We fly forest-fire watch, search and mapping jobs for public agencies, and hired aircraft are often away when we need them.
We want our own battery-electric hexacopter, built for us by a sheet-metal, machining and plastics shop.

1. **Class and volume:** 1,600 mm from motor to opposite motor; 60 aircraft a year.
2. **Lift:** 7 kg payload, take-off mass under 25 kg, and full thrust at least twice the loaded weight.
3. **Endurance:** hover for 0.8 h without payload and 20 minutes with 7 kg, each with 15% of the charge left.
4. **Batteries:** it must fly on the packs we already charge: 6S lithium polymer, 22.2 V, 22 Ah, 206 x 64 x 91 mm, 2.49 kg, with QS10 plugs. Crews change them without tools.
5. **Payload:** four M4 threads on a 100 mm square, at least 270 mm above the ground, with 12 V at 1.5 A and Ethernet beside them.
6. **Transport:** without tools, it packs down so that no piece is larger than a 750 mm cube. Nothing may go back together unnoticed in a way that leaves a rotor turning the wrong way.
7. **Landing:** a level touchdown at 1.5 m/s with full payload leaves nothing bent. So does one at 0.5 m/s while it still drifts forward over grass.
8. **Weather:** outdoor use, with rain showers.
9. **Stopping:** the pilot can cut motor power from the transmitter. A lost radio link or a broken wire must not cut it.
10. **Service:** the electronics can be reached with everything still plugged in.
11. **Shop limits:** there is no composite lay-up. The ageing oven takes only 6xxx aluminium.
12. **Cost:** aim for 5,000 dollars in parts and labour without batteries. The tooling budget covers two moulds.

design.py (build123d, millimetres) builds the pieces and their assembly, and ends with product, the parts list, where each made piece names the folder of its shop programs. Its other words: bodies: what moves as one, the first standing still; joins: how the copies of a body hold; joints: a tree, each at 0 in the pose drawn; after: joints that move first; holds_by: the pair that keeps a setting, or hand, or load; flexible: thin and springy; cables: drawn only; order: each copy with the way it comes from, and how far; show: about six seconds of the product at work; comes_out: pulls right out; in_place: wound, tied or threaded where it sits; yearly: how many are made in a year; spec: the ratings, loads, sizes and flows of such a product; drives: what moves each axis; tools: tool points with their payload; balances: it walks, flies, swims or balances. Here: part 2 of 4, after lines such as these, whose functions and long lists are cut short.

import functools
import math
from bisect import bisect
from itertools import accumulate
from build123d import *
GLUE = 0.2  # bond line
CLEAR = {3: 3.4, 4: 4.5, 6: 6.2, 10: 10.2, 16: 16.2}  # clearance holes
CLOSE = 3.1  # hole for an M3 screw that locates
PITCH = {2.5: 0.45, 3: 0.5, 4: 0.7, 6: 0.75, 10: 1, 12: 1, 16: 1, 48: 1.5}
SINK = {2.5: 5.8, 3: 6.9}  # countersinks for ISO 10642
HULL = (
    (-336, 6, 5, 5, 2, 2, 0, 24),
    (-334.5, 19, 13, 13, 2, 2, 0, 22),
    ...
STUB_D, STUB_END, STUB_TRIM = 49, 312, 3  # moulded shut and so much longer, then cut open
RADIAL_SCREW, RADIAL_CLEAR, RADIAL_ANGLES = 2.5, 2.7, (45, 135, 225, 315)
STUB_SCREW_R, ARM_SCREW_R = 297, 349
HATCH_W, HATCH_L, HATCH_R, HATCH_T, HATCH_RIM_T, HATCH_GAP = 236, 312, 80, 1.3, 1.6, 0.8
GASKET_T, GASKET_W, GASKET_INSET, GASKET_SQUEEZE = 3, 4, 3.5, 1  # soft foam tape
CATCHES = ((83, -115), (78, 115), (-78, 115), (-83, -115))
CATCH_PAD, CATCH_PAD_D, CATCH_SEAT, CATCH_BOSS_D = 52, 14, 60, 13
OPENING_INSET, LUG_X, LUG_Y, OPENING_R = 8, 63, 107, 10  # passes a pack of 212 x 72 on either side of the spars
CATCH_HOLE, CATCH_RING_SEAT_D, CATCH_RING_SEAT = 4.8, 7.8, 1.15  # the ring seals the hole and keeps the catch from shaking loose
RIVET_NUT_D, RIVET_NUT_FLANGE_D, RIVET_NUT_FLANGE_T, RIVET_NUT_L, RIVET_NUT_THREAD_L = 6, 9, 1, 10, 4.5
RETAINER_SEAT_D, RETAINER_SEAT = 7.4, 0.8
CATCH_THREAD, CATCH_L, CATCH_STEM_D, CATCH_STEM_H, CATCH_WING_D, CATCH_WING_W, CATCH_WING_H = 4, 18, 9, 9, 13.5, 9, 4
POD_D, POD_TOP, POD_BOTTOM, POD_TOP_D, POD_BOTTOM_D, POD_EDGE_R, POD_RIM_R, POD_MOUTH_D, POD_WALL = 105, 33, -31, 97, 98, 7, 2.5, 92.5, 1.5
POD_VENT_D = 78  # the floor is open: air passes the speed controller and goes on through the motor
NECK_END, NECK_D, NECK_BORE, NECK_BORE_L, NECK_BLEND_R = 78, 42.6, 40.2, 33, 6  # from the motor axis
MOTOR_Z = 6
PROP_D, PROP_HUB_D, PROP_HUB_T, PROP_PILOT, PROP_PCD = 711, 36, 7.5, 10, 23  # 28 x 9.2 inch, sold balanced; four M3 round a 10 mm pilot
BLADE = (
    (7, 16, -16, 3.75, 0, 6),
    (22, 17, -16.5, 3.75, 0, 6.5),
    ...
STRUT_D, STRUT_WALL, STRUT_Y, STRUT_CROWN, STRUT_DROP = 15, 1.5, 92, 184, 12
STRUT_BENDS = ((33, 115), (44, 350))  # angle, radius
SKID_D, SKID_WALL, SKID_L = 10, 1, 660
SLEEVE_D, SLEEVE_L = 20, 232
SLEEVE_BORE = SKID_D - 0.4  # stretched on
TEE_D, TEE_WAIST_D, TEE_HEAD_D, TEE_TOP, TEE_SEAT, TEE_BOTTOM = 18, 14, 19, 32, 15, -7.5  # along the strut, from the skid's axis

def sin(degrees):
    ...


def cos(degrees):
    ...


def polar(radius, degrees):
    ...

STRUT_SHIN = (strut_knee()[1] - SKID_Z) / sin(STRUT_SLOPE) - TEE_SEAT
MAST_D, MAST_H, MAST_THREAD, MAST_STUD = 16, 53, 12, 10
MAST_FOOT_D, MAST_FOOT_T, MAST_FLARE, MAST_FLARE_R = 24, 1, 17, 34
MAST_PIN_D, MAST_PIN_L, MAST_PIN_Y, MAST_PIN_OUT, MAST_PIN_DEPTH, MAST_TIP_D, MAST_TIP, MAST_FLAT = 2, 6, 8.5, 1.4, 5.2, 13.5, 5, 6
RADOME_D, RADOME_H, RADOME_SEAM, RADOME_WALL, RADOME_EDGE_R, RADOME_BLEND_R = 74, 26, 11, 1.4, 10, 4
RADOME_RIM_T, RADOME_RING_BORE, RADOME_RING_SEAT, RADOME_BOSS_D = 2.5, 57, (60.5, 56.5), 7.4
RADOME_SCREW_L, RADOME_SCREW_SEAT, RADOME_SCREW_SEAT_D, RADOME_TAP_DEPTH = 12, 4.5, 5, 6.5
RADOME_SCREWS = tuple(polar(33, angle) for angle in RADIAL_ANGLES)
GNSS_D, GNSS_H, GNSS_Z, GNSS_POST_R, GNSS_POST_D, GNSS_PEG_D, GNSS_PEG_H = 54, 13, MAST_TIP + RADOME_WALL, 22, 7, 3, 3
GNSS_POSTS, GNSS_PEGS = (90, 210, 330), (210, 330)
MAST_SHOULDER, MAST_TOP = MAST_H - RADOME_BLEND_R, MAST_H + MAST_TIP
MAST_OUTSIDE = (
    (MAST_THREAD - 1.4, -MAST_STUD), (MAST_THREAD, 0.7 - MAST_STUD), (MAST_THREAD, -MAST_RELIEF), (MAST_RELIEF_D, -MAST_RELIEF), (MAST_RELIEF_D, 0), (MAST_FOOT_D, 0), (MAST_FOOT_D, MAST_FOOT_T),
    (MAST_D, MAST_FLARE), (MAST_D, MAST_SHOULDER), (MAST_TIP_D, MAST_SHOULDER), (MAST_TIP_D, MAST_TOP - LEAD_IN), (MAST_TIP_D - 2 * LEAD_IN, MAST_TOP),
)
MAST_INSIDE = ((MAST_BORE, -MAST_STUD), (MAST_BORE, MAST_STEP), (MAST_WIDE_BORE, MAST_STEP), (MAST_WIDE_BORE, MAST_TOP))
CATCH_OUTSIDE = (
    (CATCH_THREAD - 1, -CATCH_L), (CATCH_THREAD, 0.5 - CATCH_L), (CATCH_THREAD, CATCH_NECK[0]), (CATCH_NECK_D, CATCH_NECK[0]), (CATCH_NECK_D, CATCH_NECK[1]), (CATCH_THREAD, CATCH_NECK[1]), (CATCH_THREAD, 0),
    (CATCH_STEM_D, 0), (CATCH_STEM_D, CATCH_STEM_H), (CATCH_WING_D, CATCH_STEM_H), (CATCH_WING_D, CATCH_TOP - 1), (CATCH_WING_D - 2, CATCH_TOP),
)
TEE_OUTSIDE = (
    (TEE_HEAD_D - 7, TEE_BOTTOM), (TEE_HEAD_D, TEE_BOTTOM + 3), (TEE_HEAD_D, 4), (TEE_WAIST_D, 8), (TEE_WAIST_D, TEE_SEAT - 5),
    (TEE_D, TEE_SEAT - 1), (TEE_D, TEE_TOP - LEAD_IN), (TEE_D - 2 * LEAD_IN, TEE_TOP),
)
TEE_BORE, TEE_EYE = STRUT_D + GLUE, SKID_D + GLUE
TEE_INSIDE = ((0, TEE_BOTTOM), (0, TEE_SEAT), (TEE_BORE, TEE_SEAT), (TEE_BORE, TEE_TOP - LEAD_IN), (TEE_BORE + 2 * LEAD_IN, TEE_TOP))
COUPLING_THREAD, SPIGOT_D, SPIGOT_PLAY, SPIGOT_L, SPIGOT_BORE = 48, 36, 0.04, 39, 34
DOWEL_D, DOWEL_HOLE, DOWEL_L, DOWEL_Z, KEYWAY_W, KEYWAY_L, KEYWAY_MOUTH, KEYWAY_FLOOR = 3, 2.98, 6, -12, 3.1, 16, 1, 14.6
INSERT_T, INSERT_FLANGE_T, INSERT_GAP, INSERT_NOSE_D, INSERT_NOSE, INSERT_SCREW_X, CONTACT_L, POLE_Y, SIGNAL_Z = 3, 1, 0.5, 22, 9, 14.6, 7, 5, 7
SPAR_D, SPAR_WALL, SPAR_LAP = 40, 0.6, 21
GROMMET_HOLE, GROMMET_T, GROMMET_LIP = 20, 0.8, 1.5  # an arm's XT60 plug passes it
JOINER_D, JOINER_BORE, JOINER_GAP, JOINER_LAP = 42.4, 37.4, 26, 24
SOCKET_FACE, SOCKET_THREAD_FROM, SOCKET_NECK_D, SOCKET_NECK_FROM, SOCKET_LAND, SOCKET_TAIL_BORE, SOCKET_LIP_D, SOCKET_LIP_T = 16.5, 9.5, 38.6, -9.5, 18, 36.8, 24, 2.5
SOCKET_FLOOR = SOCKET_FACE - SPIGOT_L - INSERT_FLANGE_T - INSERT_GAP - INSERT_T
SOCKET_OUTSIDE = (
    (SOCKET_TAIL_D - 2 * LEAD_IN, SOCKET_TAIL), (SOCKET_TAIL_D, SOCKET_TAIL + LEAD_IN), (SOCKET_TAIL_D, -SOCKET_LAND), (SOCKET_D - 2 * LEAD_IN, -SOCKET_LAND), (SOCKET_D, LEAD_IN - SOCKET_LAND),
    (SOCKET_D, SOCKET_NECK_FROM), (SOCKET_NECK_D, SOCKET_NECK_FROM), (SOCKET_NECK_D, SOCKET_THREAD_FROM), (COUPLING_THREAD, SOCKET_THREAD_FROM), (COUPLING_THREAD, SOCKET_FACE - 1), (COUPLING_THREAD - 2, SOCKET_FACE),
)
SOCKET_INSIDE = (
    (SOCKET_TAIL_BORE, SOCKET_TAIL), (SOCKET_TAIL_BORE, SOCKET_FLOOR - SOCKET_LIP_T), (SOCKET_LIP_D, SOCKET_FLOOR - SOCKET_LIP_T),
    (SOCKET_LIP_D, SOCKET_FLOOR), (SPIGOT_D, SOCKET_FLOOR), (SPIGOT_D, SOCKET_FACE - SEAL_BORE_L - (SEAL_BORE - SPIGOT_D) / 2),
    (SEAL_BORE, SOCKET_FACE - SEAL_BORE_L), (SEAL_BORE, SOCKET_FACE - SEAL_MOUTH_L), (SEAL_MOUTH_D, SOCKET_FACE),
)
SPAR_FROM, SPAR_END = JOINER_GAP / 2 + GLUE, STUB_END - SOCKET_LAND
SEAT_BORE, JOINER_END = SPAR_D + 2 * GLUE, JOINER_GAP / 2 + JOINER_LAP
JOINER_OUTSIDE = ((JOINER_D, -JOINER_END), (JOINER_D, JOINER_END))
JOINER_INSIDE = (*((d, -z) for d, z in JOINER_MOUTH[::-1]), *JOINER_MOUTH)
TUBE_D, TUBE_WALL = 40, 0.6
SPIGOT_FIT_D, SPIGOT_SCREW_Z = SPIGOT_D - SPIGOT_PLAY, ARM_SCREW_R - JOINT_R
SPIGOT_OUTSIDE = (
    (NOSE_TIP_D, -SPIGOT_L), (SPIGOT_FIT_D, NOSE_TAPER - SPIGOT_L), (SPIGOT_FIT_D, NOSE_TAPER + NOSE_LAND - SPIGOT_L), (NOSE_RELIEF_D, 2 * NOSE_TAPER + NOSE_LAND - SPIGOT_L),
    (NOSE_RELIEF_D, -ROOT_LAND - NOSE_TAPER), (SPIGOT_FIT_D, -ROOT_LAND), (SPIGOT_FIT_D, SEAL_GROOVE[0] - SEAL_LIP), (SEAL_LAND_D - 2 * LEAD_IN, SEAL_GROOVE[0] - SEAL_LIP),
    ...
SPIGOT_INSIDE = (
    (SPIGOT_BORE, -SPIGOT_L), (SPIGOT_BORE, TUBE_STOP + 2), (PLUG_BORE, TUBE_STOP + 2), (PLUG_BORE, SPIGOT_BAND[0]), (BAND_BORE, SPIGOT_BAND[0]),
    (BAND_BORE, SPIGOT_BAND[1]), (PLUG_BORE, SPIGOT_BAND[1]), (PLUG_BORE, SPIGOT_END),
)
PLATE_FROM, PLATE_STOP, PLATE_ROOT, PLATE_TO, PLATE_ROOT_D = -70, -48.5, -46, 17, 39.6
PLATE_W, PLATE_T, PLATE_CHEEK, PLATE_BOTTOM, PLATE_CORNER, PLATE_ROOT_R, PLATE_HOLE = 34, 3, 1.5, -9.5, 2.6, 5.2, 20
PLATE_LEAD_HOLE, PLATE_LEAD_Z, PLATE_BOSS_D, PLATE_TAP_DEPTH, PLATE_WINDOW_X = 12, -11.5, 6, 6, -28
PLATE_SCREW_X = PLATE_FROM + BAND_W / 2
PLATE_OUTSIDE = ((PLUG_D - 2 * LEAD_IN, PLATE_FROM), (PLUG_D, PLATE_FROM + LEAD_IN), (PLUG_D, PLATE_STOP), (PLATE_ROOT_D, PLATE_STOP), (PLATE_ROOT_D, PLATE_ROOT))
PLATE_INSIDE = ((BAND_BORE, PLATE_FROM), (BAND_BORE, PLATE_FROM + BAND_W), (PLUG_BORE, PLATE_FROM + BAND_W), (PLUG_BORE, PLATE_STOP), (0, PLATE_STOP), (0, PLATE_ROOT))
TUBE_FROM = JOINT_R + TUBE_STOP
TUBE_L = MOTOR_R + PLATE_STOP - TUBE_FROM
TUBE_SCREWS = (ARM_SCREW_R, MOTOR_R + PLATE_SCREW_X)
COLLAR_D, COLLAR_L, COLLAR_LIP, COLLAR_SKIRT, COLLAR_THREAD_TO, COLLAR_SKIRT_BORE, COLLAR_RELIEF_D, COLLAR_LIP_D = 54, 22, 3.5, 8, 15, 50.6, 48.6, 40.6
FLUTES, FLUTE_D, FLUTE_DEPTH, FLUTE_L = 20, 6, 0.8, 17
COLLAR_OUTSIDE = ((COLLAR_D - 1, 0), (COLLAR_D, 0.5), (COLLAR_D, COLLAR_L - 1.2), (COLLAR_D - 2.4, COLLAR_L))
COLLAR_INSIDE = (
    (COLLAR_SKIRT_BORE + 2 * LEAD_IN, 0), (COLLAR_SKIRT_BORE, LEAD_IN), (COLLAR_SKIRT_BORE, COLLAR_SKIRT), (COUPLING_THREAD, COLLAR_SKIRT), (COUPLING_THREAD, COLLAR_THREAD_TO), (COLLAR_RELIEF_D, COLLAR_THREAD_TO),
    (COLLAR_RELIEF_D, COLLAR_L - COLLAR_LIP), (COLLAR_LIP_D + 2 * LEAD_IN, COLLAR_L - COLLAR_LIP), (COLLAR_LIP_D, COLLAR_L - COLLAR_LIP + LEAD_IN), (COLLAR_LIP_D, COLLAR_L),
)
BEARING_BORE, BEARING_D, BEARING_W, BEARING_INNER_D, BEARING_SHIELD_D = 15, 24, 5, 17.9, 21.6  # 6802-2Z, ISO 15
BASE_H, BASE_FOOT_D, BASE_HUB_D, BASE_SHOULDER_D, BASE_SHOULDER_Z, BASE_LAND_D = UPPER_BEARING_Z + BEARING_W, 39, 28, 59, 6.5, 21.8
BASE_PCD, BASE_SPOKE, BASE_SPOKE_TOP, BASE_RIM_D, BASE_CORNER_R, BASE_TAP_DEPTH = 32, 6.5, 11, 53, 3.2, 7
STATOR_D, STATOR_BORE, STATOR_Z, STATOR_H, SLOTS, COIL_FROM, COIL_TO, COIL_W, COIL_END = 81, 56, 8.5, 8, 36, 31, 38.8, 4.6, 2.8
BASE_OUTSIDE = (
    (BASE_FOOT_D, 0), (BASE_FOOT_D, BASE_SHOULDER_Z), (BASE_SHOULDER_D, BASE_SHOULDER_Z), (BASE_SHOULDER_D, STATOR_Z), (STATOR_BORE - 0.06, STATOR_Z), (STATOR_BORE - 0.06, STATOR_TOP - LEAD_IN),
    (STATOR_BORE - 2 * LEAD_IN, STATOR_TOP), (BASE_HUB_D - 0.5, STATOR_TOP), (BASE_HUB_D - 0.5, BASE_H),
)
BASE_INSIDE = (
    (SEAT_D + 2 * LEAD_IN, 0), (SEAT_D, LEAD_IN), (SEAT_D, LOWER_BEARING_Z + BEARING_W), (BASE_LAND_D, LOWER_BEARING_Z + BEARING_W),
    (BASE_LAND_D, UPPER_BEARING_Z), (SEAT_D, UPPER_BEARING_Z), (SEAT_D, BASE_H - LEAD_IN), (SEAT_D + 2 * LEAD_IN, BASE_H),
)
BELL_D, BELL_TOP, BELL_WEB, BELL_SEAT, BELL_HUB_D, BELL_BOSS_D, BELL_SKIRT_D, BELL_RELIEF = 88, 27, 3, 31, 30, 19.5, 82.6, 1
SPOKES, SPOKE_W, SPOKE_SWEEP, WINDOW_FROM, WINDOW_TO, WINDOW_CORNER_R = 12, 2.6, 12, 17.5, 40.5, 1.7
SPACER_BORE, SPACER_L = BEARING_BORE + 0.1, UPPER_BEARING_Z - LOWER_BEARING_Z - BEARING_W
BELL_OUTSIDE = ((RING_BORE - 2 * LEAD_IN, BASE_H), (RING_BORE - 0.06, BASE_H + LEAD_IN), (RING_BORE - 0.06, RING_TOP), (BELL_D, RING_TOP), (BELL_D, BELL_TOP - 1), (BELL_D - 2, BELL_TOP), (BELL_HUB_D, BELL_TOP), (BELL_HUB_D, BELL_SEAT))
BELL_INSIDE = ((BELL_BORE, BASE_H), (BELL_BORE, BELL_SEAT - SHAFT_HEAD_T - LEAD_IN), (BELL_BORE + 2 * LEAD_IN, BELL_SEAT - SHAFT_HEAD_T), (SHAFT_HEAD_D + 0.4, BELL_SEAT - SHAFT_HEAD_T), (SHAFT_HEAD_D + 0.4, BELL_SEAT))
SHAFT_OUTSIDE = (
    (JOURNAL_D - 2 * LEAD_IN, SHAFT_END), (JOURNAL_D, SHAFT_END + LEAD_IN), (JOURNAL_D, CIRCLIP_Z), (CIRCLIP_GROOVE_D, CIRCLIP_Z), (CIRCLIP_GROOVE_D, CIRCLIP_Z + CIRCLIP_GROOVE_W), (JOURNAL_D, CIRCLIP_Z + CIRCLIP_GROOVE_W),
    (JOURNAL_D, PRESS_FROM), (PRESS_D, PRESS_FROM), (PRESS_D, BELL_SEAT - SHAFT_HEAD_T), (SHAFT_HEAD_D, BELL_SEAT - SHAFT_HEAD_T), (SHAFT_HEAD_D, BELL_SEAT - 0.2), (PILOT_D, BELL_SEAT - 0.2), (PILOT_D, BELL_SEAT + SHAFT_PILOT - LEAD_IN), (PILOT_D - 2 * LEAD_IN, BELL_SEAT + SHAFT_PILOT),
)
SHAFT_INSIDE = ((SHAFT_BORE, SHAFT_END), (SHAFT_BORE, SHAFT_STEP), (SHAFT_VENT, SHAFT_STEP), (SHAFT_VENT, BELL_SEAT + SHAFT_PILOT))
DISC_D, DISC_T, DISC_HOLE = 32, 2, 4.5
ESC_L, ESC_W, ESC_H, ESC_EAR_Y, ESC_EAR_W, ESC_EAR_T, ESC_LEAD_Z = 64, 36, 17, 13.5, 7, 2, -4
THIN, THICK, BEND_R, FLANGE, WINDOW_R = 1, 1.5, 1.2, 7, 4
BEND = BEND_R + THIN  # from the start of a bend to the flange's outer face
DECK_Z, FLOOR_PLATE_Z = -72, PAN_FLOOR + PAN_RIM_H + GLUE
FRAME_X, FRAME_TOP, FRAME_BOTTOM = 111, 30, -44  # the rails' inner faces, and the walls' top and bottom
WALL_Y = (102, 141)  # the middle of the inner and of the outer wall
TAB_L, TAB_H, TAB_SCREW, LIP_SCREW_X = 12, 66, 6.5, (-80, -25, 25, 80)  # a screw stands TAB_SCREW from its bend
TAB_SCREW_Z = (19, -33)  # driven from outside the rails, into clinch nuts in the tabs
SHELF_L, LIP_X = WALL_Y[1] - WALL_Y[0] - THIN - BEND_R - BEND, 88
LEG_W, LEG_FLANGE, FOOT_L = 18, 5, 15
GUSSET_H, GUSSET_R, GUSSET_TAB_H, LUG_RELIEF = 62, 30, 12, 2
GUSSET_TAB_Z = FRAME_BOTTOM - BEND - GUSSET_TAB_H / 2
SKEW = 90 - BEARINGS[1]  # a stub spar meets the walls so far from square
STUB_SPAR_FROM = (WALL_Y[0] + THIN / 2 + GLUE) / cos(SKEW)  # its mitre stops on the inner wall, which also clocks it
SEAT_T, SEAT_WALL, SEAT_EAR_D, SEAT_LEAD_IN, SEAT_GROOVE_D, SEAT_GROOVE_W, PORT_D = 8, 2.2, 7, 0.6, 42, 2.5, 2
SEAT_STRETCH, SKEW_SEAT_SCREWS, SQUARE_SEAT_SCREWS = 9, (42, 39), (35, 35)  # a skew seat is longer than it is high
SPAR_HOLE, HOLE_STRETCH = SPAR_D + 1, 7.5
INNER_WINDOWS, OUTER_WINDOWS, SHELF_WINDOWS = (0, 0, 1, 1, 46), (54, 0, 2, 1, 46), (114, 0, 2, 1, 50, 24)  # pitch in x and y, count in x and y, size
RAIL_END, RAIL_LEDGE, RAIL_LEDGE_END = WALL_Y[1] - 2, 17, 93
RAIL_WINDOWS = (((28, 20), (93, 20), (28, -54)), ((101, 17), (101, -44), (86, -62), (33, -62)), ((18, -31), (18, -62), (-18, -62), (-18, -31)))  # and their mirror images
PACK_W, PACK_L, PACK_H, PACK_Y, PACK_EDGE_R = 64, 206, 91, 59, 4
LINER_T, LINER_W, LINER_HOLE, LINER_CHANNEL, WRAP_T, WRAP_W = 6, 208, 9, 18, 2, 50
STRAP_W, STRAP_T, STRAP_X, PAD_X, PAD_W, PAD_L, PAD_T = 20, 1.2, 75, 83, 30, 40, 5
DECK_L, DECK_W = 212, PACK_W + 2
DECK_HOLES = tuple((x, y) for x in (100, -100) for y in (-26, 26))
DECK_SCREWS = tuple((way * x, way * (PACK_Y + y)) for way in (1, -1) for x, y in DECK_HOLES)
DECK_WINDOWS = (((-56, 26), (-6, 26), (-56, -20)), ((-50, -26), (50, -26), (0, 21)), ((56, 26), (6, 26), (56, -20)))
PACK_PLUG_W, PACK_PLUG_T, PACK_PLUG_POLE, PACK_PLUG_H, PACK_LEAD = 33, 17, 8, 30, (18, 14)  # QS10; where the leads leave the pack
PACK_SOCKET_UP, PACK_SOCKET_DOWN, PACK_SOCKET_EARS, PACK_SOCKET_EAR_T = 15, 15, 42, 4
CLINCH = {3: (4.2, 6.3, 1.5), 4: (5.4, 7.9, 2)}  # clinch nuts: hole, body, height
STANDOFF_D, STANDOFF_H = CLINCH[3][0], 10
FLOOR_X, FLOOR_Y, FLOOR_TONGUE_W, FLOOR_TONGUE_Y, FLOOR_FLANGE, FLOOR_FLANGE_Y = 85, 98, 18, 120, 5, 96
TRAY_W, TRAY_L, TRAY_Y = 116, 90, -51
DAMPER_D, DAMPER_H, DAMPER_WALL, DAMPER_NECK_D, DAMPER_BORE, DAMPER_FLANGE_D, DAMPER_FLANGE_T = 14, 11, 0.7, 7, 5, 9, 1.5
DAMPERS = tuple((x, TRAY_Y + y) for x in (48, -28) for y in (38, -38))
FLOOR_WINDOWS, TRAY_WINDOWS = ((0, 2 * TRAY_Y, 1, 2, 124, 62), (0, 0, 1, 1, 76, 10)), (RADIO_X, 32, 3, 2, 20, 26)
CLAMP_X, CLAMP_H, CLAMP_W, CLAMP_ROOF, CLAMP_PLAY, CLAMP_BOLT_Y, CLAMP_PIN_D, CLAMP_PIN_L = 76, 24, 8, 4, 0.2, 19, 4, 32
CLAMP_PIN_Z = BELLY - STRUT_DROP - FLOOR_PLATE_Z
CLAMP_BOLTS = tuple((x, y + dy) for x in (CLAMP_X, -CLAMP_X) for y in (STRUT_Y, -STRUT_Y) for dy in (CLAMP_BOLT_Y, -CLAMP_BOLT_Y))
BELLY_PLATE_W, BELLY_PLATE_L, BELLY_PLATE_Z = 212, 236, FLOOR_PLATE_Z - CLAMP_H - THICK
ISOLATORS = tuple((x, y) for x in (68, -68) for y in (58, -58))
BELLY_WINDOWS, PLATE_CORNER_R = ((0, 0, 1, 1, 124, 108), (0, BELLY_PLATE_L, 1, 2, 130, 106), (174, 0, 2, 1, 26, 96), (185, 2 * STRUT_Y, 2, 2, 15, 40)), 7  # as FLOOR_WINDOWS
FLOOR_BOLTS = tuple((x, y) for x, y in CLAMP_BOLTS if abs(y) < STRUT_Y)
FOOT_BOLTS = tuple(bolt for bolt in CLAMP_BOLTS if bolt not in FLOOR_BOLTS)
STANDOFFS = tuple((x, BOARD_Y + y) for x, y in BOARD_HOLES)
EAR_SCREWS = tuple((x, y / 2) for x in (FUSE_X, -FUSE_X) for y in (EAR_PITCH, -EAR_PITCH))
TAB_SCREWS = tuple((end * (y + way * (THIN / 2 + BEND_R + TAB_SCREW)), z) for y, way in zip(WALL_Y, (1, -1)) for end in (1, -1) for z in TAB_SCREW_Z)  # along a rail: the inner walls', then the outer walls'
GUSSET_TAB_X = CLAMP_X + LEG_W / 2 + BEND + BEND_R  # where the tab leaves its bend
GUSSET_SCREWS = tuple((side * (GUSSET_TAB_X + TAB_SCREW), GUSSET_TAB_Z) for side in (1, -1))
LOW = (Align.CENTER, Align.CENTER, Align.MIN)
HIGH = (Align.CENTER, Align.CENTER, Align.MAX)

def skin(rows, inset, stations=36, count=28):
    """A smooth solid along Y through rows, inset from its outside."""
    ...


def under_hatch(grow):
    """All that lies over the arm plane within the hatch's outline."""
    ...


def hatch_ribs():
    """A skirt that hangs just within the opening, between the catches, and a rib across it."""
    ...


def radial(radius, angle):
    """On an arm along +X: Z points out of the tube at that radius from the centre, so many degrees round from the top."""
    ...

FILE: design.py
def make_hatch():
    with BuildPart() as hatch:
        add(under_hatch(0) - skin(HULL, HATCH_T))
        add(under_hatch(0) - under_hatch(-OPENING_INSET) - skin(HULL, HATCH_RIM_T))
        add(hatch_ribs())
        add(skin(HULL, 0), mode=Mode.INTERSECT)
        with Locations(*[(x, y, CATCH_SEAT) for x, y in CATCHES]):  # each boss stands on its rivet nut
            Cylinder(CATCH_BOSS_D / 2, CATCH_SEAT - CATCH_PAD - RIVET_NUT_FLANGE_T, align=HIGH)
            Cylinder(CATCH_STEM_D / 2 + 0.5, 10, align=LOW, mode=Mode.SUBTRACT)
            Cylinder(CATCH_RING_SEAT_D / 2, CATCH_RING_SEAT, align=HIGH, mode=Mode.SUBTRACT)
            Cylinder(CATCH_HOLE / 2, 40, mode=Mode.SUBTRACT)
        with Locations(*[(x, y, CATCH_PAD + RIVET_NUT_FLANGE_T) for x, y in CATCHES]):
            Cylinder(RETAINER_SEAT_D / 2, RETAINER_SEAT, align=LOW, mode=Mode.SUBTRACT)
    return hatch.part


def make_gasket():
    """It sticks under the hatch's rim."""
    with BuildPart() as gasket:
        add(skin(HULL, HATCH_RIM_T) & (under_hatch(-GASKET_INSET) - under_hatch(-GASKET_INSET - GASKET_W)))
        add(skin(HULL, HATCH_RIM_T + GASKET_T), mode=Mode.SUBTRACT)
    return gasket.part


def pod_form(inset):
    """The closed pod as it leaves the mould, widest in the arm plane. About the motor's axis; the neck points to -X."""
    with BuildPart() as form:
        with BuildSketch(Plane.XZ) as section:
            with BuildLine():
                foot, waist, lip = (POD_BOTTOM_D / 2 - inset, POD_BOTTOM + inset), (POD_D / 2 - inset, 0), (POD_TOP_D / 2 - 0.7 * inset, POD_TOP - inset)
                Spline(foot, waist, (POD_D / 2 - 1 - inset, 0.62 * POD_TOP), lip, tangents=((sin(12), cos(12)), (-sin(22), cos(22))))
                Polyline(lip, (0, lip[1]), (0, foot[1]), foot)
            make_face()
            for level, radius in ((0, POD_EDGE_R), (-1, POD_RIM_R)):
                fillet(section.vertices().group_by(Axis.Y)[level].sort_by(Axis.X)[-1], radius - inset)
        revolve(axis=Axis.Z)
        with Locations(Location((inset - NECK_END, 0, 0), (0, 90, 90))):
            Cylinder(NECK_D / 2 - inset, NECK_END / 2, align=LOW)
        fillet(form.faces().sort_by(SortBy.AREA)[-1].inner_wires()[0].edges(), NECK_BLEND_R + inset)
    return form.part


def make_pod():
    with BuildPart() as pod:
        add(pod_form(0))
        add(pod_form(POD_WALL), mode=Mode.SUBTRACT)
        Cylinder(POD_MOUTH_D / 2, 2 * POD_TOP, align=LOW, mode=Mode.SUBTRACT)
        Cylinder(POD_VENT_D / 2, 2 * POD_TOP, align=HIGH, mode=Mode.SUBTRACT)
        with Locations(Location((-NECK_END, 0, 0), (0, 90, 0))):
            Cylinder(NECK_BORE / 2, NECK_BORE_L, align=LOW, mode=Mode.SUBTRACT)
        with Locations((PLATE_SCREW_X, 0, 0)):  # a screw from below clocks the pod and holds it on
            Cylinder(RADIAL_CLEAR / 2, NECK_D, align=HIGH, mode=Mode.SUBTRACT)
    return pod.part


def aerofoil(radius, lead, trail, height, angle, thickness):
    """One cambered section of a blade that lies along +X and runs toward +Y."""
    chord = (lead - trail) / cos(angle)

    def point(share, side):
        half = thickness * (1.48 * share**0.5 - 0.63 * share - 1.76 * share**2 + 1.42 * share**3 - 0.46 * share**4)
        along, up = chord * (0.5 - share), side * half + 0.1 * chord * sin(3 * angle) * share * (1 - share)
        return Vector(radius, (lead + trail) / 2 + along * cos(angle) - up * sin(angle), height + along * sin(angle) + up * cos(angle))

    shares = (1, 0.75, 0.5, 0.3, 0.13, 0.03)
    points = [*(point(s, 1) for s in shares), point(0, 1), *(point(s, -1) for s in shares[::-1])]
    return Wire([Edge.make_spline(points, parameters=list(range(len(points)))), Edge.make_line(points[-1], points[0])])


@functools.cache
def make_propeller_ccw():
    blade = Solid.make_loft([aerofoil(*row) for row in BLADE])
    with BuildPart() as propeller:
        Cylinder(PROP_HUB_D / 2, PROP_HUB_T, align=LOW)
        with PolarLocations(0, 2):
            add(blade)
        Cylinder(PROP_PILOT / 2, 3 * PROP_HUB_T, mode=Mode.SUBTRACT)
        with PolarLocations(PROP_PCD / 2, 4, 45):
            Cylinder(CLEAR[3] / 2, 3 * PROP_HUB_T, mode=Mode.SUBTRACT)
    return propeller.part


def make_propeller_cw():
    with BuildPart() as propeller:
        add(mirror(make_propeller_ccw(), about=Plane.XZ, mode=Mode.PRIVATE))
    return propeller.part


def make_strut():
    """The middle of its crown is at the origin; it arches down to either side along X."""
    with BuildPart() as strut:
        with BuildLine(Plane.XZ) as path:
            Line((-STRUT_CROWN / 2, 0), (STRUT_CROWN / 2, 0))
            for side in (1, -1):
                end, heading = (side * STRUT_CROWN / 2, 0), (side, 0)
                for angle, radius in STRUT_BENDS:
                    arc = JernArc(end, heading, radius, -side * angle)
                    end, heading = arc @ 1, arc % 1
                Line(end, end + heading * STRUT_SHIN)
        with BuildSketch(Plane.YZ):
            Circle(STRUT_D / 2)
            Circle(STRUT_D / 2 - STRUT_WALL, mode=Mode.SUBTRACT)
        sweep(path=path.wire())
        with GridLocations(2 * CLAMP_X, 0, 2, 1):
            Cylinder(CLAMP_PIN_D / 2 + 0.05, 2 * STRUT_D, rotation=(90, 0, 0), mode=Mode.SUBTRACT)
    return strut.part


# ================================================================ turned and milled pieces
def section(outside, inside=None):
    """Half of a turned piece's section, from its lists of (diameter, z)."""
    inside = inside or ((0, outside[0][1]), (0, outside[-1][1]))
    with BuildSketch(Plane.XZ) as half:
        Polygon(*[(d / 2, z) for d, z in (*outside, *inside[::-1])], align=None)
    return half.sketch


def radial_holes(z):
    """Places whose Z points out of a turned piece, for its four radial screws."""
    return [Rot(0, 0, angle) * Pos(0, 0, z) * Rot(0, 90, 0) for angle in RADIAL_ANGLES]


def countersink(d, diameter):
    """The cone for a flush screw, under z = 0."""
    with BuildPart() as cone:
        Cone(0.4 * d, diameter / 2, diameter / 2 - 0.4 * d, align=HIGH)
    return cone.part


def make_socket():
    with BuildPart() as socket:
        revolve(section(SOCKET_OUTSIDE, SOCKET_INSIDE), axis=Axis.Z)
        with Locations(*radial_holes(STUB_SCREW_R - STUB_END)):
            Cylinder(RADIAL_SCREW / 2, STUB_D, align=LOW, mode=Mode.SUBTRACT)
        with Locations(Location((0, 0, DOWEL_Z), (-90, 0, 0))):
            Cylinder(DOWEL_HOLE / 2, STUB_D, align=LOW, mode=Mode.SUBTRACT)
        with Locations((INSERT_SCREW_X, 0, SOCKET_FLOOR), (-INSERT_SCREW_X, 0, SOCKET_FLOOR)):  # the insert is screwed to the lip, and comes out with its leads
            Cylinder(RADIAL_SCREW / 2, SOCKET_LIP_T, align=HIGH, mode=Mode.SUBTRACT)
    return socket.part


def keyway():
    """The dowel's slot with its flared mouth; y runs along the spigot from its tip."""
    with BuildSketch() as slot:
        SlotOverall(2 * KEYWAY_L, KEYWAY_W, rotation=90)
        Rectangle(KEYWAY_W + 2 * KEYWAY_MOUTH, 2 * KEYWAY_W, align=(Align.CENTER, Align.MAX))
        Trapezoid(KEYWAY_W + 2 * KEYWAY_MOUTH, 2 * KEYWAY_MOUTH, math.degrees(math.atan(2)), align=(Align.CENTER, Align.MIN))
    return slot.sketch


def make_spigot():
    with BuildPart() as spigot:
        revolve(section(SPIGOT_OUTSIDE, SPIGOT_INSIDE), axis=Axis.Z)
        with Locations(*radial_holes(SPIGOT_SCREW_Z)):
            Cylinder(RADIAL_SCREW / 2, TUBE_D, align=LOW, mode=Mode.SUBTRACT)
            with Locations((0, 0, TUBE_D / 2)):
                add(countersink(RADIAL_SCREW, SINK[RADIAL_SCREW]), mode=Mode.SUBTRACT)
        extrude(Pos(0, 0, -SPIGOT_L) * (Plane.XZ * keyway()), amount=-SPIGOT_D, mode=Mode.SUBTRACT)
    return spigot.part


def make_collar():
    with BuildPart() as collar:
        revolve(section(COLLAR_OUTSIDE, COLLAR_INSIDE), axis=Axis.Z)
        with Locations((0, 0, COLLAR_L)):
            with PolarLocations((COLLAR_D + FLUTE_D) / 2 - FLUTE_DEPTH, FLUTES):
                Cylinder(FLUTE_D / 2, FLUTE_L, align=HIGH, mode=Mode.SUBTRACT)
    return collar.part


def make_arm_tube():
    with BuildPart() as tube:
        with BuildSketch():
            Circle(TUBE_D / 2)
            Circle(TUBE_D / 2 - TUBE_WALL, mode=Mode.SUBTRACT)
        extrude(amount=TUBE_L)
        with Locations(*[place for radius in TUBE_SCREWS for place in radial_holes(radius - TUBE_FROM)]):
            with Locations((0, 0, TUBE_D / 2)):
                add(countersink(RADIAL_SCREW, SINK[RADIAL_SCREW]), mode=Mode.SUBTRACT)
        with Locations(Location((0, 0, TUBE_SCREWS[1] - TUBE_FROM), (0, 90, 0))):  # for the pod's screw
            Cylinder(RADIAL_CLEAR / 2, TUBE_D, align=LOW, mode=Mode.SUBTRACT)
    return tube.part


def plain_tube(outside, bore, start, end):
    with BuildPart() as tube:
        with BuildSketch(Plane.XY.offset(start)):
            Circle(outside / 2)
            Circle(bore / 2, mode=Mode.SUBTRACT)
        extrude(amount=end - start)
    return tube.part


def make_spar():
    """From the joiner through a rail to a side socket."""
    return plain_tube(SPAR_D, SPAR_D - 2 * SPAR_WALL, 0, SPAR_END - SPAR_FROM)


def make_stub_spar():
    """From the inner wall, where it is mitred, through the outer wall to its socket."""
    with BuildPart() as spar:
        add(plain_tube(SPAR_D, SPAR_D - 2 * SPAR_WALL, -SPAR_D, SPAR_END - STUB_SPAR_FROM))
        split(bisect_by=Plane.XY.rotated((-SKEW, 0, 0)), keep=Keep.TOP)
    return spar.part


def make_spar_joiner():
    """Its +X side looks down. Each lap has a port there, and one opposite where the epoxy shows."""
    with BuildPart() as joiner:
        revolve(section(JOINER_OUTSIDE, JOINER_INSIDE), axis=Axis.Z)
        with Locations(Rot(0, 90, 0)):
            Cylinder(GROMMET_HOLE / 2, JOINER_D, align=LOW, mode=Mode.SUBTRACT)
            with GridLocations(JOINER_GAP + JOINER_LAP, 0, 2, 1):
                Cylinder(PORT_D / 2, 2 * JOINER_D, mode=Mode.SUBTRACT)
    return joiner.part


def stadium(stretch, d):
    """A circle that is drawn out along X."""
    with BuildSketch() as outline:
        if stretch:
            SlotCenterToCenter(stretch, d)
        else:
            Circle(d / 2)
    return outline.sketch


def seat_outline(stretch, screws):
    with BuildSketch() as outline:
        add(stadium(stretch, SEAT_BORE + 2 * SEAT_WALL))
        with GridLocations(*screws, 2, 2):
            Circle(SEAT_EAR_D / 2)
        fillet([v for v in outline.vertices() if math.hypot(abs(v.X) - screws[0] / 2, abs(v.Y) - screws[1] / 2) < SEAT_EAR_D], SEAT_WALL)
    return outline.sketch


def seat_mouth(skew, grow):
    """Where the bore leaves a seat's outer face."""
    with BuildSketch() as mouth:
        with Locations((SEAT_T / 2 * math.tan(math.radians(skew)), 0)):
            if skew:
                Ellipse(SEAT_BORE / 2 / cos(skew) + grow, SEAT_BORE / 2 + grow)
            else:
                Circle(SEAT_BORE / 2 + grow)
    return mouth.sketch


def seat(skew, stretch, groove_stretch, screws):
    """A ring that spreads a spar's load into the sheet; z = 0 in the middle of its thickness, and the spar comes from +Z."""
    with BuildPart() as piece:
        extrude(seat_outline(stretch, screws), amount=SEAT_T / 2, both=True)
        Cylinder(SEAT_BORE / 2, 2 * SPAR_D, rotation=(0, skew, 0), mode=Mode.SUBTRACT)
        loft([Pos(0, 0, SEAT_T / 2 - depth) * seat_mouth(skew, SEAT_LEAD_IN - depth) for depth in (-SEAT_LEAD_IN, 3 * SEAT_LEAD_IN)], mode=Mode.SUBTRACT)
        extrude(stadium(groove_stretch, SEAT_GROOVE_D), amount=SEAT_GROOVE_W / 2, both=True, mode=Mode.SUBTRACT)
        Cylinder(PORT_D / 2, 2 * SPAR_D, rotation=(90, 0, 0), mode=Mode.SUBTRACT)
        with GridLocations(*screws, 2, 2):
            Cylinder(3 / 2, SEAT_T, mode=Mode.SUBTRACT)  # M3
    return piece.part


def make_spar_seat():
    return seat(0, 0, 0, SQUARE_SEAT_SCREWS)


def make_skew_seat():
    return seat(SKEW, SEAT_STRETCH, HOLE_STRETCH, SKEW_SEAT_SCREWS)


def plate_outline():
    """The motor plate's channel from above, blended into the root wall."""
    with BuildSketch() as outline:
        with Locations((PLATE_STOP, 0)):
            Rectangle(PLATE_TO - PLATE_STOP, PLATE_W, align=(Align.MIN, Align.CENTER))
            Rectangle(PLATE_ROOT - PLATE_STOP, 2 * PLATE_W, align=(Align.MIN, Align.CENTER))
        fillet(outline.vertices().group_by(Axis.X)[-1], PLATE_CORNER)
        fillet(outline.vertices().group_by(Axis.X)[1].sort_by(Axis.Y)[1:3], PLATE_ROOT_R)
    return outline.sketch

def plate_hollow():
    """Between the cheeks; open at the outer end, with a boss on each cheek for the speed controller."""
    with BuildSketch() as hollow:
        with Locations((-PLATE_BOSS_D / 2, 0)):
            RectangleRounded(-PLATE_BOSS_D / 2 - PLATE_ROOT, PLATE_W - 2 * PLATE_CHEEK, PLATE_CORNER, align=(Align.MAX, Align.CENTER))
        with Locations((PLATE_BOSS_D / 2, 0)):
            RectangleRounded(PLATE_TO + PLATE_CORNER, PLATE_W - 2 * PLATE_CHEEK, PLATE_CORNER, align=(Align.MIN, Align.CENTER))
        Rectangle(2 * PLATE_BOSS_D, 2 * ESC_EAR_Y - PLATE_BOSS_D)
    return hollow.sketch


def make_motor_plate():
    """Ties the motor to the arm tube in metal. X runs out along the arm, and the motor stands over the origin."""
    with BuildPart() as plate:
        extrude(Pos(0, 0, PLATE_BOTTOM) * plate_outline(), amount=MOTOR_Z - PLATE_BOTTOM)
        Cylinder(PLATE_ROOT_D / 2, -2 * PLATE_FROM, rotation=(0, 90, 0), mode=Mode.INTERSECT)
        revolve(Rot(0, 90, 0) * section(PLATE_OUTSIDE, PLATE_INSIDE), axis=Axis.X)
        extrude(Pos(0, 0, PLATE_BOTTOM) * plate_hollow(), amount=MOTOR_Z - PLATE_T - PLATE_BOTTOM, mode=Mode.SUBTRACT)
        with Locations((0, 0), (PLATE_WINDOW_X, 0)):  # under the shaft, and for air to the windings
            Cylinder(PLATE_HOLE / 2, MOTOR_Z, align=LOW, mode=Mode.SUBTRACT)
        with PolarLocations(BASE_PCD / 2, 4, 45):
            Cylinder(CLOSE / 2, MOTOR_Z, align=LOW, mode=Mode.SUBTRACT)
            with Locations(Location((0, 0, MOTOR_Z - PLATE_T), (180, 0, 0))):
                add(countersink(3, SINK[3]), mode=Mode.SUBTRACT)
        with Locations((0, ESC_EAR_Y, PLATE_BOTTOM), (0, -ESC_EAR_Y, PLATE_BOTTOM)):
            Cylinder(3 / 2, PLATE_TAP_DEPTH, align=LOW, mode=Mode.SUBTRACT)  # M3
            Cylinder((3 - PITCH[3]) / 2, PLATE_TAP_DEPTH + 2, align=LOW, mode=Mode.SUBTRACT)
        with Locations(Location((PLATE_STOP, 0, PLATE_LEAD_Z), (0, 90, 0))):
            Cylinder(PLATE_LEAD_HOLE / 2, PLATE_ROOT - PLATE_STOP, align=LOW, mode=Mode.SUBTRACT)
        with Locations(*[radial(PLATE_SCREW_X, angle) for angle in (*RADIAL_ANGLES, 180)]):
            Cylinder(RADIAL_SCREW / 2, TUBE_D, align=LOW, mode=Mode.SUBTRACT)
        with Locations(*[radial(PLATE_SCREW_X, angle) * Pos(0, 0, TUBE_D / 2) for angle in RADIAL_ANGLES]):
            add(countersink(RADIAL_SCREW, SINK[RADIAL_SCREW]), mode=Mode.SUBTRACT)
    return plate.part


def base_windows():
    with BuildSketch() as windows:
        Circle(BASE_RIM_D / 2)
        Circle(BASE_HUB_D / 2, mode=Mode.SUBTRACT)
        with PolarLocations(0, 2, 45, 180):
            Rectangle(STATOR_D, BASE_SPOKE, mode=Mode.SUBTRACT)
        fillet(windows.vertices(), BASE_CORNER_R)
    return windows.sketch


def make_motor_base():
    with BuildPart() as base:
        revolve(section(BASE_OUTSIDE, BASE_INSIDE), axis=Axis.Z)
        extrude(base_windows(), amount=BASE_H, mode=Mode.SUBTRACT)
        with BuildSketch(Plane.XY.offset(BASE_SPOKE_TOP)):
            Circle(BASE_RIM_D / 2)
            Circle(BASE_HUB_D / 2, mode=Mode.SUBTRACT)
        extrude(amount=BASE_H, mode=Mode.SUBTRACT)
        with PolarLocations(BASE_PCD / 2, 4, 45):
            Cylinder(3 / 2, BASE_TAP_DEPTH, align=LOW, mode=Mode.SUBTRACT)  # M3
            Cylinder((3 - PITCH[3]) / 2, BASE_SPOKE_TOP, align=LOW, mode=Mode.SUBTRACT)
    return base.part


def bell_windows():
    root, tip = Vector(WINDOW_FROM, 0), Vector(*polar(WINDOW_TO, SPOKE_SWEEP))
    with BuildSketch() as windows:
        Circle(WINDOW_TO)
        Circle(WINDOW_FROM, mode=Mode.SUBTRACT)
        with PolarLocations(0, SPOKES):
            with Locations((root + tip) / 2):
                Rectangle((tip - root).length + SPOKE_W, SPOKE_W, rotation=math.degrees(math.atan2(tip.Y, tip.X - root.X)), mode=Mode.SUBTRACT)
        fillet(windows.vertices(), WINDOW_CORNER_R)
    return windows.sketch


def make_motor_bell():
    with BuildPart() as bell:
        revolve(section(BELL_OUTSIDE, BELL_INSIDE), axis=Axis.Z)
        for inside_d, depth in ((BEARING_INNER_D, BELL_RELIEF), (BELL_BOSS_D, BELL_TOP - BELL_WEB - BASE_H)):  # only the inner ring is touched
            with BuildSketch(Plane.XY.offset(BASE_H)):
                Circle(BELL_SKIRT_D / 2)
                Circle(inside_d / 2, mode=Mode.SUBTRACT)
            extrude(amount=depth, mode=Mode.SUBTRACT)
        extrude(bell_windows(), amount=BELL_SEAT, mode=Mode.SUBTRACT)
        with PolarLocations(PROP_PCD / 2, 4, 45):
            Cylinder(3 / 2, BELL_SEAT, align=LOW, mode=Mode.SUBTRACT)  # M3
    return bell.part


def make_motor_shaft():
    with BuildPart() as shaft:
        revolve(section(SHAFT_OUTSIDE, SHAFT_INSIDE), axis=Axis.Z)
    return shaft.part


def make_bearing_spacer():
    return plain_tube(BEARING_INNER_D, SPACER_BORE, 0, SPACER_L)


def make_catch():
    with BuildPart() as catch:
        revolve(section(CATCH_OUTSIDE), axis=Axis.Z)
        with Locations((0, 0, CATCH_STEM_H)):
            with PolarLocations(CATCH_WING_W, 2, 90):  # two flats for the fingers
                Box(CATCH_WING_W, CATCH_WING_D, CATCH_WING_H, align=LOW, mode=Mode.SUBTRACT)
    return catch.part


def make_mast():
    with BuildPart() as mast:
        revolve(section(MAST_OUTSIDE, MAST_INSIDE), axis=Axis.Z)
        with BuildSketch(Plane.XZ):  # the foot blends into the stem
            with Locations((MAST_D / 2 + MAST_FLARE_R, MAST_FLARE)):
                Circle(MAST_FLARE_R)
        revolve(axis=Axis.Z, mode=Mode.SUBTRACT)
        with Locations((0, MAST_FLAT, MAST_SHOULDER)):
            Box(MAST_D, MAST_D, MAST_D, align=(Align.CENTER, Align.MIN, Align.MIN), mode=Mode.SUBTRACT)
        with Locations((0, MAST_PIN_Y)):
            Cylinder(MAST_PIN_D / 2 - 0.01, MAST_PIN_DEPTH, align=LOW, mode=Mode.SUBTRACT)
    return mast.part


def make_tee():
    """Z runs up the strut, Y along the skid."""
    with BuildPart() as tee:
        revolve(section(TEE_OUTSIDE, TEE_INSIDE), axis=Axis.Z)
        Cylinder(TEE_EYE / 2, TEE_HEAD_D, rotation=(90, 0, 0), mode=Mode.SUBTRACT)
        with Locations(Rot(0, 90, 0)):
            Cylinder(3 / 2, TEE_HEAD_D, align=LOW, mode=Mode.SUBTRACT)  # M3 pinch screw
    return tee.part


def clamp_outline(grow=0):
    with BuildSketch() as outline:
        SlotCenterToCenter(2 * CLAMP_BOLT_Y, CLAMP_W + 2 * grow, rotation=90)
    return outline.sketch


def make_strut_clamp():
    """z = 0 under the floor plate. The two bolts keep the pin in."""
    with BuildPart() as clamp:
        extrude(clamp_outline(), amount=-CLAMP_H)
        with Locations((0, 0, -CLAMP_ROOF)):
            Box(CLAMP_W, STRUT_D + CLAMP_PLAY, CLAMP_H, align=HIGH, mode=Mode.SUBTRACT)
        with Locations((0, 0, CLAMP_PIN_Z)):
            Cylinder(CLAMP_PIN_D / 2, 4 * CLAMP_BOLT_Y, rotation=(90, 0, 0), mode=Mode.SUBTRACT)
        with GridLocations(0, 2 * CLAMP_BOLT_Y, 1, 2):
            Cylinder(CLEAR[4] / 2, 3 * CLAMP_H, mode=Mode.SUBTRACT)
    return clamp.part


def make_skid():
    with BuildPart() as skid:
        with BuildSketch():
            Circle(SKID_D / 2)
            Circle(SKID_D / 2 - SKID_WALL, mode=Mode.SUBTRACT)
        extrude(amount=SKID_L / 2, both=True)
    return skid.part


def make_sleeve():
    with BuildPart() as sleeve:
        with BuildSketch():
            Circle(SLEEVE_D / 2)
            Circle(SLEEVE_BORE / 2, mode=Mode.SUBTRACT)
        extrude(amount=SLEEVE_L / 2, both=True)
    return sleeve.part


def radome_form(inset):
    with BuildPart() as form:
        with Locations((0, 0, inset)):
            Cylinder(RADOME_D / 2 - inset, RADOME_H - 2 * inset, align=LOW)
        fillet(form.edges().filter_by(GeomType.CIRCLE), RADOME_EDGE_R - inset)
    return form.part


def radome_rim():
    """What stays solid within the radome: a flange on either side of the seam, which lets the receiver pass, and a boss for each screw."""
    with BuildPart() as rim:
        with Locations((0, 0, RADOME_SEAM)):
            Cylinder(RADOME_D / 2, 2 * RADOME_RIM_T)
            Cylinder(GNSS_D / 2 + 0.3, 2 * RADOME_RIM_T, mode=Mode.SUBTRACT)
        with Locations(*[(x, y, 0) for x, y in RADOME_SCREWS]):
            Cylinder(RADOME_BOSS_D / 2, RADOME_H, align=LOW)
    return rim.part


def make_radome_base():
    with BuildPart() as base:
        add(radome_form(0))
        split(bisect_by=Plane.XY.offset(RADOME_SEAM), keep=Keep.BOTTOM)
        add(radome_form(RADOME_WALL + 1.2) - radome_rim(), mode=Mode.SUBTRACT)
        add(plain_tube(*RADOME_RING_SEAT, RADOME_SEAM - CATCH_RING_SEAT, RADOME_SEAM + 1), mode=Mode.SUBTRACT)
        with Locations(*[(x, y, RADOME_SCREW_SEAT) for x, y in RADOME_SCREWS]):
            Cylinder(RADIAL_CLEAR / 2, RADOME_SEAM, align=LOW, mode=Mode.SUBTRACT)
            Cylinder(RADOME_SCREW_SEAT_D / 2, RADOME_SEAM, align=HIGH, mode=Mode.SUBTRACT)
        with BuildSketch(Plane.XZ):  # the hub, blended into the mast
            with Locations((0, -RADOME_BLEND_R)):
                Rectangle(MAST_D / 2 + RADOME_BLEND_R, RADOME_BLEND_R, align=(Align.MIN, Align.MIN))
                Rectangle(MAST_D / 2, RADOME_BLEND_R + GNSS_Z, align=(Align.MIN, Align.MIN))
                with Locations((MAST_D / 2 + RADOME_BLEND_R, 0)):
                    Circle(RADOME_BLEND_R, mode=Mode.SUBTRACT)
        revolve(axis=Axis.Z)
        with Locations(*[(*polar(GNSS_POST_R, angle), RADOME_WALL) for angle in GNSS_POSTS]):  # the receiver is bonded on these posts
            Cylinder(GNSS_POST_D / 2, GNSS_Z - RADOME_WALL, align=LOW)
        with Locations(*[(*polar(GNSS_POST_R, angle), GNSS_Z) for angle in GNSS_PEGS]):
            Cylinder((GNSS_PEG_D - GLUE) / 2, GNSS_PEG_H, align=LOW)
        with BuildSketch():
            Circle((MAST_TIP_D + GLUE) / 2)
            with Locations((0, MAST_FLAT + GLUE / 2)):
                Rectangle(MAST_D, MAST_D, align=(Align.CENTER, Align.MIN), mode=Mode.SUBTRACT)
        extrude(amount=GNSS_Z, both=True, mode=Mode.SUBTRACT)
    return base.part


def make_radome_cap():
    with BuildPart() as cap:
        add(radome_form(0))
        add(radome_form(RADOME_WALL) - radome_rim(), mode=Mode.SUBTRACT)
        split(bisect_by=Plane.XY.offset(RADOME_SEAM), keep=Keep.TOP)
        with Locations(*[(x, y, RADOME_SEAM) for x, y in RADOME_SCREWS]):
            Cylinder(RADIAL_SCREW / 2, RADOME_TAP_DEPTH, align=LOW, mode=Mode.SUBTRACT)
    return cap.part


# ================================================================ sheet pieces
def make_clamp_disc():
    with BuildPart() as disc:
        with BuildSketch():
            Circle(DISC_D / 2)
            Circle(PROP_PILOT / 2, mode=Mode.SUBTRACT)
            with PolarLocations(PROP_PCD / 2, 4, 45):
                Circle(CLEAR[3] / 2, mode=Mode.SUBTRACT)
            with PolarLocations(PROP_PCD / 2, 4):
                Circle(DISC_HOLE / 2, mode=Mode.SUBTRACT)
        extrude(amount=DISC_T)
    return disc.part


def cut_outs(corner_lists):
    with BuildSketch() as openings:
        for corners in corner_lists:
            add(Face(Wire.make_polygon(corners)))
        fillet(openings.vertices(), WINDOW_R)
    return openings.sketch


def leaf(width, length, holes=(), d=CLOSE):
    """A flange beyond its bend: x along the bend, y away from it."""
    with BuildSketch() as flat:
        Rectangle(width, length, align=(Align.CENTER, Align.MIN))
        fillet(flat.vertices().group_by(Axis.Y)[-1], 2)
        if holes:
            with Locations(*holes):
                Circle(d / 2, mode=Mode.SUBTRACT)
    return flat.sketch


def fold(x, y, outward, way, flat, *further):
    """A flange on the edge whose middle is x, y and which faces that bearing, folded up (way 1) or down, with the flanges that it carries."""
    return Pos(x, y) * Rot(0, 0, outward - 90), way, flat, further


def folded(web, folds):
    """A sheet on z = 0 with its flanges, each bent square."""
    with BuildPart() as piece:
        extrude(web, amount=THIN)
        for edge, way, flat, further in folds:
            centre = edge * Pos(0, 0, THIN / 2 + way * (BEND_R + THIN / 2))
            with BuildSketch(Plane(edge * Rot(90, 0, 0))):
                Rectangle(flat.bounding_box().size.X, THIN, align=(Align.CENTER, Align.MIN))
            revolve(axis=Axis(centre.position, way * Plane(centre).x_dir), revolution_arc=90)
            add(centre * Rot(way * 90, 0, 0) * centre.inverse() * edge * folded(flat, further))
    return piece.part


def spar_x(y):
    """Where a stub spar's axis passes y."""
    return y * math.tan(math.radians(SKEW))


def seat_x(wall_y):
    return spar_x(wall_y + (THIN + SEAT_T) / 2)


def wall_web(wall_y, bottom, passage, lightening):
    """A cross wall between its bends: y is up, and its +Z side faces away from the packs."""
    with BuildSketch() as web:
        with Locations((0, bottom)):
            Rectangle(2 * (FRAME_X - BEND), FRAME_TOP - BEND - bottom, align=(Align.CENTER, Align.MIN))
        with GridLocations(2 * spar_x(wall_y), 0, 2, 1):
            add(passage, mode=Mode.SUBTRACT)
        with GridLocations(2 * seat_x(wall_y), 0, 2, 1):
            with GridLocations(*SKEW_SEAT_SCREWS, 2, 2):
                Circle(CLOSE / 2, mode=Mode.SUBTRACT)
        with Locations((0, (FRAME_TOP + FRAME_BOTTOM) / 2)):
            with GridLocations(*lightening[:4]):
                Circle(lightening[4] / 2, mode=Mode.SUBTRACT)
    return web.sketch


def wall_folds(way):
    """The two tabs that are screwed to the rails, and the top flange. Its edge is rounded by hand, since crews reach past it to the battery plugs."""
    middle = (FRAME_TOP + FRAME_BOTTOM) / 2
    tabs = {side: leaf(TAB_H, TAB_L, [(side * (middle - z), TAB_SCREW) for z in TAB_SCREW_Z], CLINCH[3][0]) for side in (1, -1)}
    return [*(fold(side * (FRAME_X - BEND), middle, 90 - 90 * side, way, tab) for side, tab in tabs.items()), fold(0, FRAME_TOP - BEND, 90, 1, leaf(2 * (FRAME_X - 2 * BEND), FLANGE))]


def gusset(side, height):
    """A leg's outer cheek, as a leaf that reaches the outer wall at its top, and the fold of its tab."""
    top = -side * height / 2
    corners = ((top, 0), (-top, 0), (-top, LEG_FLANGE), (top + side * GUSSET_H, LEG_FLANGE), (top + side * GUSSET_TAB_H, SHELF_L), (top, SHELF_L))
    with BuildSketch() as flat:
        Polygon(*corners[::side], align=None)
        end, run_out = flat.vertices().group_by(Axis.Y)[1].sort_by(Axis.X, reverse=side > 0)
        fillet(end, 2)
        fillet(flat.vertices().sort_by_distance(run_out)[0], GUSSET_R)
    return flat.sketch, fold(top + side * GUSSET_TAB_H / 2, SHELF_L, 90, -1, leaf(GUSSET_TAB_H, TAB_L, [(0, TAB_SCREW)], CLINCH[3][0]))


def inner_wall():
    """The stub spars stop on it, and their leads pass it. Its two legs are gusseted channels, each with a foot on a strut clamp's outer bolt."""
    ankle = FLOOR_PLATE_Z + THIN + BEND
    with BuildSketch() as web:
        add(wall_web(WALL_Y[0], FRAME_BOTTOM, stadium(0, GROMMET_HOLE), INNER_WINDOWS))
        with Locations((CLAMP_X, ankle), (-CLAMP_X, ankle)):
            Rectangle(LEG_W, FRAME_BOTTOM - ankle, align=(Align.CENTER, Align.MIN))
        with Locations(*[(x, FRAME_BOTTOM + BEND + TAB_SCREW) for x in LIP_SCREW_X]):
            Circle(CLOSE / 2, mode=Mode.SUBTRACT)
    top, bottom = FRAME_BOTTOM - BEND, ankle + THIN
    height, middle = top - bottom, (top + bottom) / 2
    cheek, foot = leaf(height, LEG_FLANGE), leaf(LEG_W, FOOT_L, [(0, STRUT_Y + CLAMP_BOLT_Y - WALL_Y[0] - THIN / 2 - BEND_R)], CLINCH[4][0])
    cheeks = [fold(side * (CLAMP_X - LEG_W / 2), middle, 90 + 90 * side, 1, cheek) for side in (1, -1)]
    gussets = [fold(side * (CLAMP_X + LEG_W / 2), middle, 90 - 90 * side, 1, *gusset(side, height)) for side in (1, -1)]
    return web.sketch, [*cheeks, *(fold(x, ankle, 270, 1, foot) for x in (CLAMP_X, -CLAMP_X)), *wall_folds(1), *gussets]


def make_inner_wall():
    return folded(*inner_wall())


def outer_wall():
    """Its shelf carries a battery socket, and ends in a lip that is screwed to the inner wall. A lug on either side of the shelf takes a leg's gusset."""
    root, tip = FRAME_BOTTOM + BEND, GUSSET_TAB_Z - GUSSET_TAB_H / 2
    with BuildSketch() as lugs:
        Polygon((LIP_X + LUG_RELIEF, root), (LIP_X + LUG_RELIEF, tip), (GUSSET_TAB_X + TAB_L, tip), (FRAME_X - BEND, root), align=None)
        fillet(lugs.vertices().group_by(Axis.Y)[0], 2)
        mirror(about=Plane.YZ)
    with BuildSketch() as web:
        add(wall_web(WALL_Y[1], root, stadium(HOLE_STRETCH, SPAR_HOLE), OUTER_WINDOWS))
        add(lugs.sketch)
        with Locations((0, root)):
            with GridLocations(2 * LIP_X + LUG_RELIEF, 0, 2, 1):
                SlotCenterToCenter(THIN, LUG_RELIEF, rotation=90, mode=Mode.SUBTRACT)
        with Locations(*GUSSET_SCREWS):
            Circle(CLEAR[3] / 2, mode=Mode.SUBTRACT)
    with BuildSketch() as shelf:
        Rectangle(2 * LIP_X, SHELF_L, align=(Align.CENTER, Align.MIN))
        with Locations((0, SHELF_L / 2)):
            RectangleRounded(PACK_PLUG_W + 0.6, PACK_PLUG_T + 0.6, 1, mode=Mode.SUBTRACT)
            with GridLocations(PACK_SOCKET_EARS, 0, 2, 1):
                Circle(CLEAR[3] / 2, mode=Mode.SUBTRACT)
            with GridLocations(*SHELF_WINDOWS[:4]):
                SlotOverall(*SHELF_WINDOWS[4:], mode=Mode.SUBTRACT)
    lip = leaf(2 * LIP_X, TAB_L, [(x, TAB_SCREW) for x in LIP_SCREW_X], CLINCH[3][0])
    return web.sketch, [*wall_folds(-1), fold(0, root, 270, -1, shelf.sketch, fold(0, SHELF_L, 90, -1, lip))]


def make_outer_wall():
    return folded(*outer_wall())


def deck_rail():
    """x runs fore and aft, y up, and its +Z side faces outward. The decks lie on its ledge."""
    top, bottom = FRAME_TOP - BEND, DECK_Z + BEND_R
    half = ((RAIL_END, top), (RAIL_END, FRAME_BOTTOM), (RAIL_LEDGE_END, bottom))
    with BuildSketch() as web:
        Polygon(*half[::-1], *((-x, y) for x, y in half), align=None)
        add(cut_outs([*RAIL_WINDOWS, *([(-x, y) for x, y in corners] for corners in RAIL_WINDOWS[:-1])]), mode=Mode.SUBTRACT)
        Circle(SPAR_HOLE / 2, mode=Mode.SUBTRACT)
        with GridLocations(*SQUARE_SEAT_SCREWS, 2, 2):
            Circle(CLOSE / 2, mode=Mode.SUBTRACT)
        with Locations(*TAB_SCREWS):
            Circle(CLEAR[3] / 2, mode=Mode.SUBTRACT)
    ledge = leaf(2 * RAIL_LEDGE_END, RAIL_LEDGE, [(y, FRAME_X - BEND_R - x) for x, y in DECK_SCREWS if x > 0], CLINCH[3][0])
    return web.sketch, [fold(0, top, 90, 1, leaf(2 * RAIL_END, FLANGE)), fold(0, bottom, 270, -1, ledge)]


def make_deck_rail():
    return folded(*deck_rail())


def floor_plate():
    """Ties the four strut clamps, and carries the board, the tray, the fuse and the main switch. Its sides are folded up."""
    with BuildSketch() as flat:
        Rectangle(2 * FLOOR_X, 2 * FLOOR_Y)
        with GridLocations(2 * FLOOR_X - FLOOR_TONGUE_W, 0, 2, 1):
            Rectangle(FLOOR_TONGUE_W, 2 * FLOOR_TONGUE_Y)
        for openings in FLOOR_WINDOWS:
            with GridLocations(*openings[:4]):
                Rectangle(*openings[4:], mode=Mode.SUBTRACT)
        fillet(flat.vertices(), WINDOW_R)
        for spots, d in ((FLOOR_BOLTS, CLINCH[4][0]), (FOOT_BOLTS, CLEAR[4]), (STANDOFFS, STANDOFF_D), (EAR_SCREWS, CLINCH[3][0]), (DAMPERS, DAMPER_NECK_D)):
            with Locations(*spots):
                Circle(d / 2, mode=Mode.SUBTRACT)
    return flat.sketch, [fold(side * FLOOR_X, 0, 90 - 90 * side, 1, leaf(2 * FLOOR_FLANGE_Y, FLOOR_FLANGE)) for side in (1, -1)]


def make_floor_plate():
    return folded(*floor_plate())


def make_bay_liner():
    """Foam on an inner wall, toward the pack, with a hole over each screw and a channel for each stub spar's leads; x and y as the wall's."""
    with BuildPart() as liner:
        with BuildSketch():
            with Locations((0, FRAME_BOTTOM)):
                Rectangle(LINER_W, FRAME_TOP - BEND - FRAME_BOTTOM, align=(Align.CENTER, Align.MIN))
            with GridLocations(2 * spar_x(WALL_Y[0] - LINER_T / 2), 0, 2, 1):
                Rectangle(LINER_CHANNEL, -2 * FRAME_BOTTOM, align=(Align.CENTER, Align.MAX), mode=Mode.SUBTRACT)
            with GridLocations(2 * spar_x(WALL_Y[0]), 0, 2, 1):
                Circle(GROMMET_HOLE / 2 + 2 * GROMMET_LIP, mode=Mode.SUBTRACT)
            with GridLocations(2 * seat_x(WALL_Y[0]), 0, 2, 1):
                with GridLocations(*SKEW_SEAT_SCREWS, 2, 2):
                    Circle(LINER_HOLE / 2, mode=Mode.SUBTRACT)
            with Locations(*[(x, FRAME_BOTTOM + BEND + TAB_SCREW) for x in LIP_SCREW_X]):
                Circle(LINER_HOLE / 2, mode=Mode.SUBTRACT)
        extrude(amount=LINER_T)
    return liner.part


def make_battery_deck():
    """The pack's weight reaches the rails through the pads at its ends."""
    with BuildPart() as deck:
        with BuildSketch():
            RectangleRounded(DECK_L, DECK_W, WINDOW_R)
            with GridLocations(2 * STRAP_X, DECK_W, 2, 2):  # each strap lies in two notches
                Rectangle(STRAP_W + 4, DECK_W - PACK_W, mode=Mode.SUBTRACT)
            add(cut_outs(DECK_WINDOWS), mode=Mode.SUBTRACT)
            with Locations(*DECK_HOLES):
                Circle(CLEAR[3] / 2, mode=Mode.SUBTRACT)
        extrude(amount=THIN)
    return deck.part


def make_avionics_tray():
    with BuildPart() as tray:
        with BuildSketch():
            RectangleRounded(TRAY_W, TRAY_L, 6)
            with GridLocations(*TRAY_WINDOWS[:4]):
                RectangleRounded(*TRAY_WINDOWS[4:], WINDOW_R, mode=Mode.SUBTRACT)
            with Locations(*[(x, y - TRAY_Y) for x, y in DAMPERS]):
                Circle(DAMPER_NECK_D / 2, mode=Mode.SUBTRACT)
        extrude(amount=THIN)
    return tray.part


def make_belly_plate():
    """Its edges are rounded by hand, since crews reach past them to the payload."""
    with BuildPart() as plate:
        with BuildSketch() as flat:
            Rectangle(BELLY_PLATE_W, BELLY_PLATE_L)
            for openings in BELLY_WINDOWS:
                with GridLocations(*openings[:4]):
                    Rectangle(*openings[4:], mode=Mode.SUBTRACT)
            fillet(flat.vertices(), PLATE_CORNER_R)
            with Locations(*CLAMP_BOLTS, *ISOLATORS):
                Circle(CLEAR[4] / 2, mode=Mode.SUBTRACT)
        extrude(amount=THICK)
    return plate.part
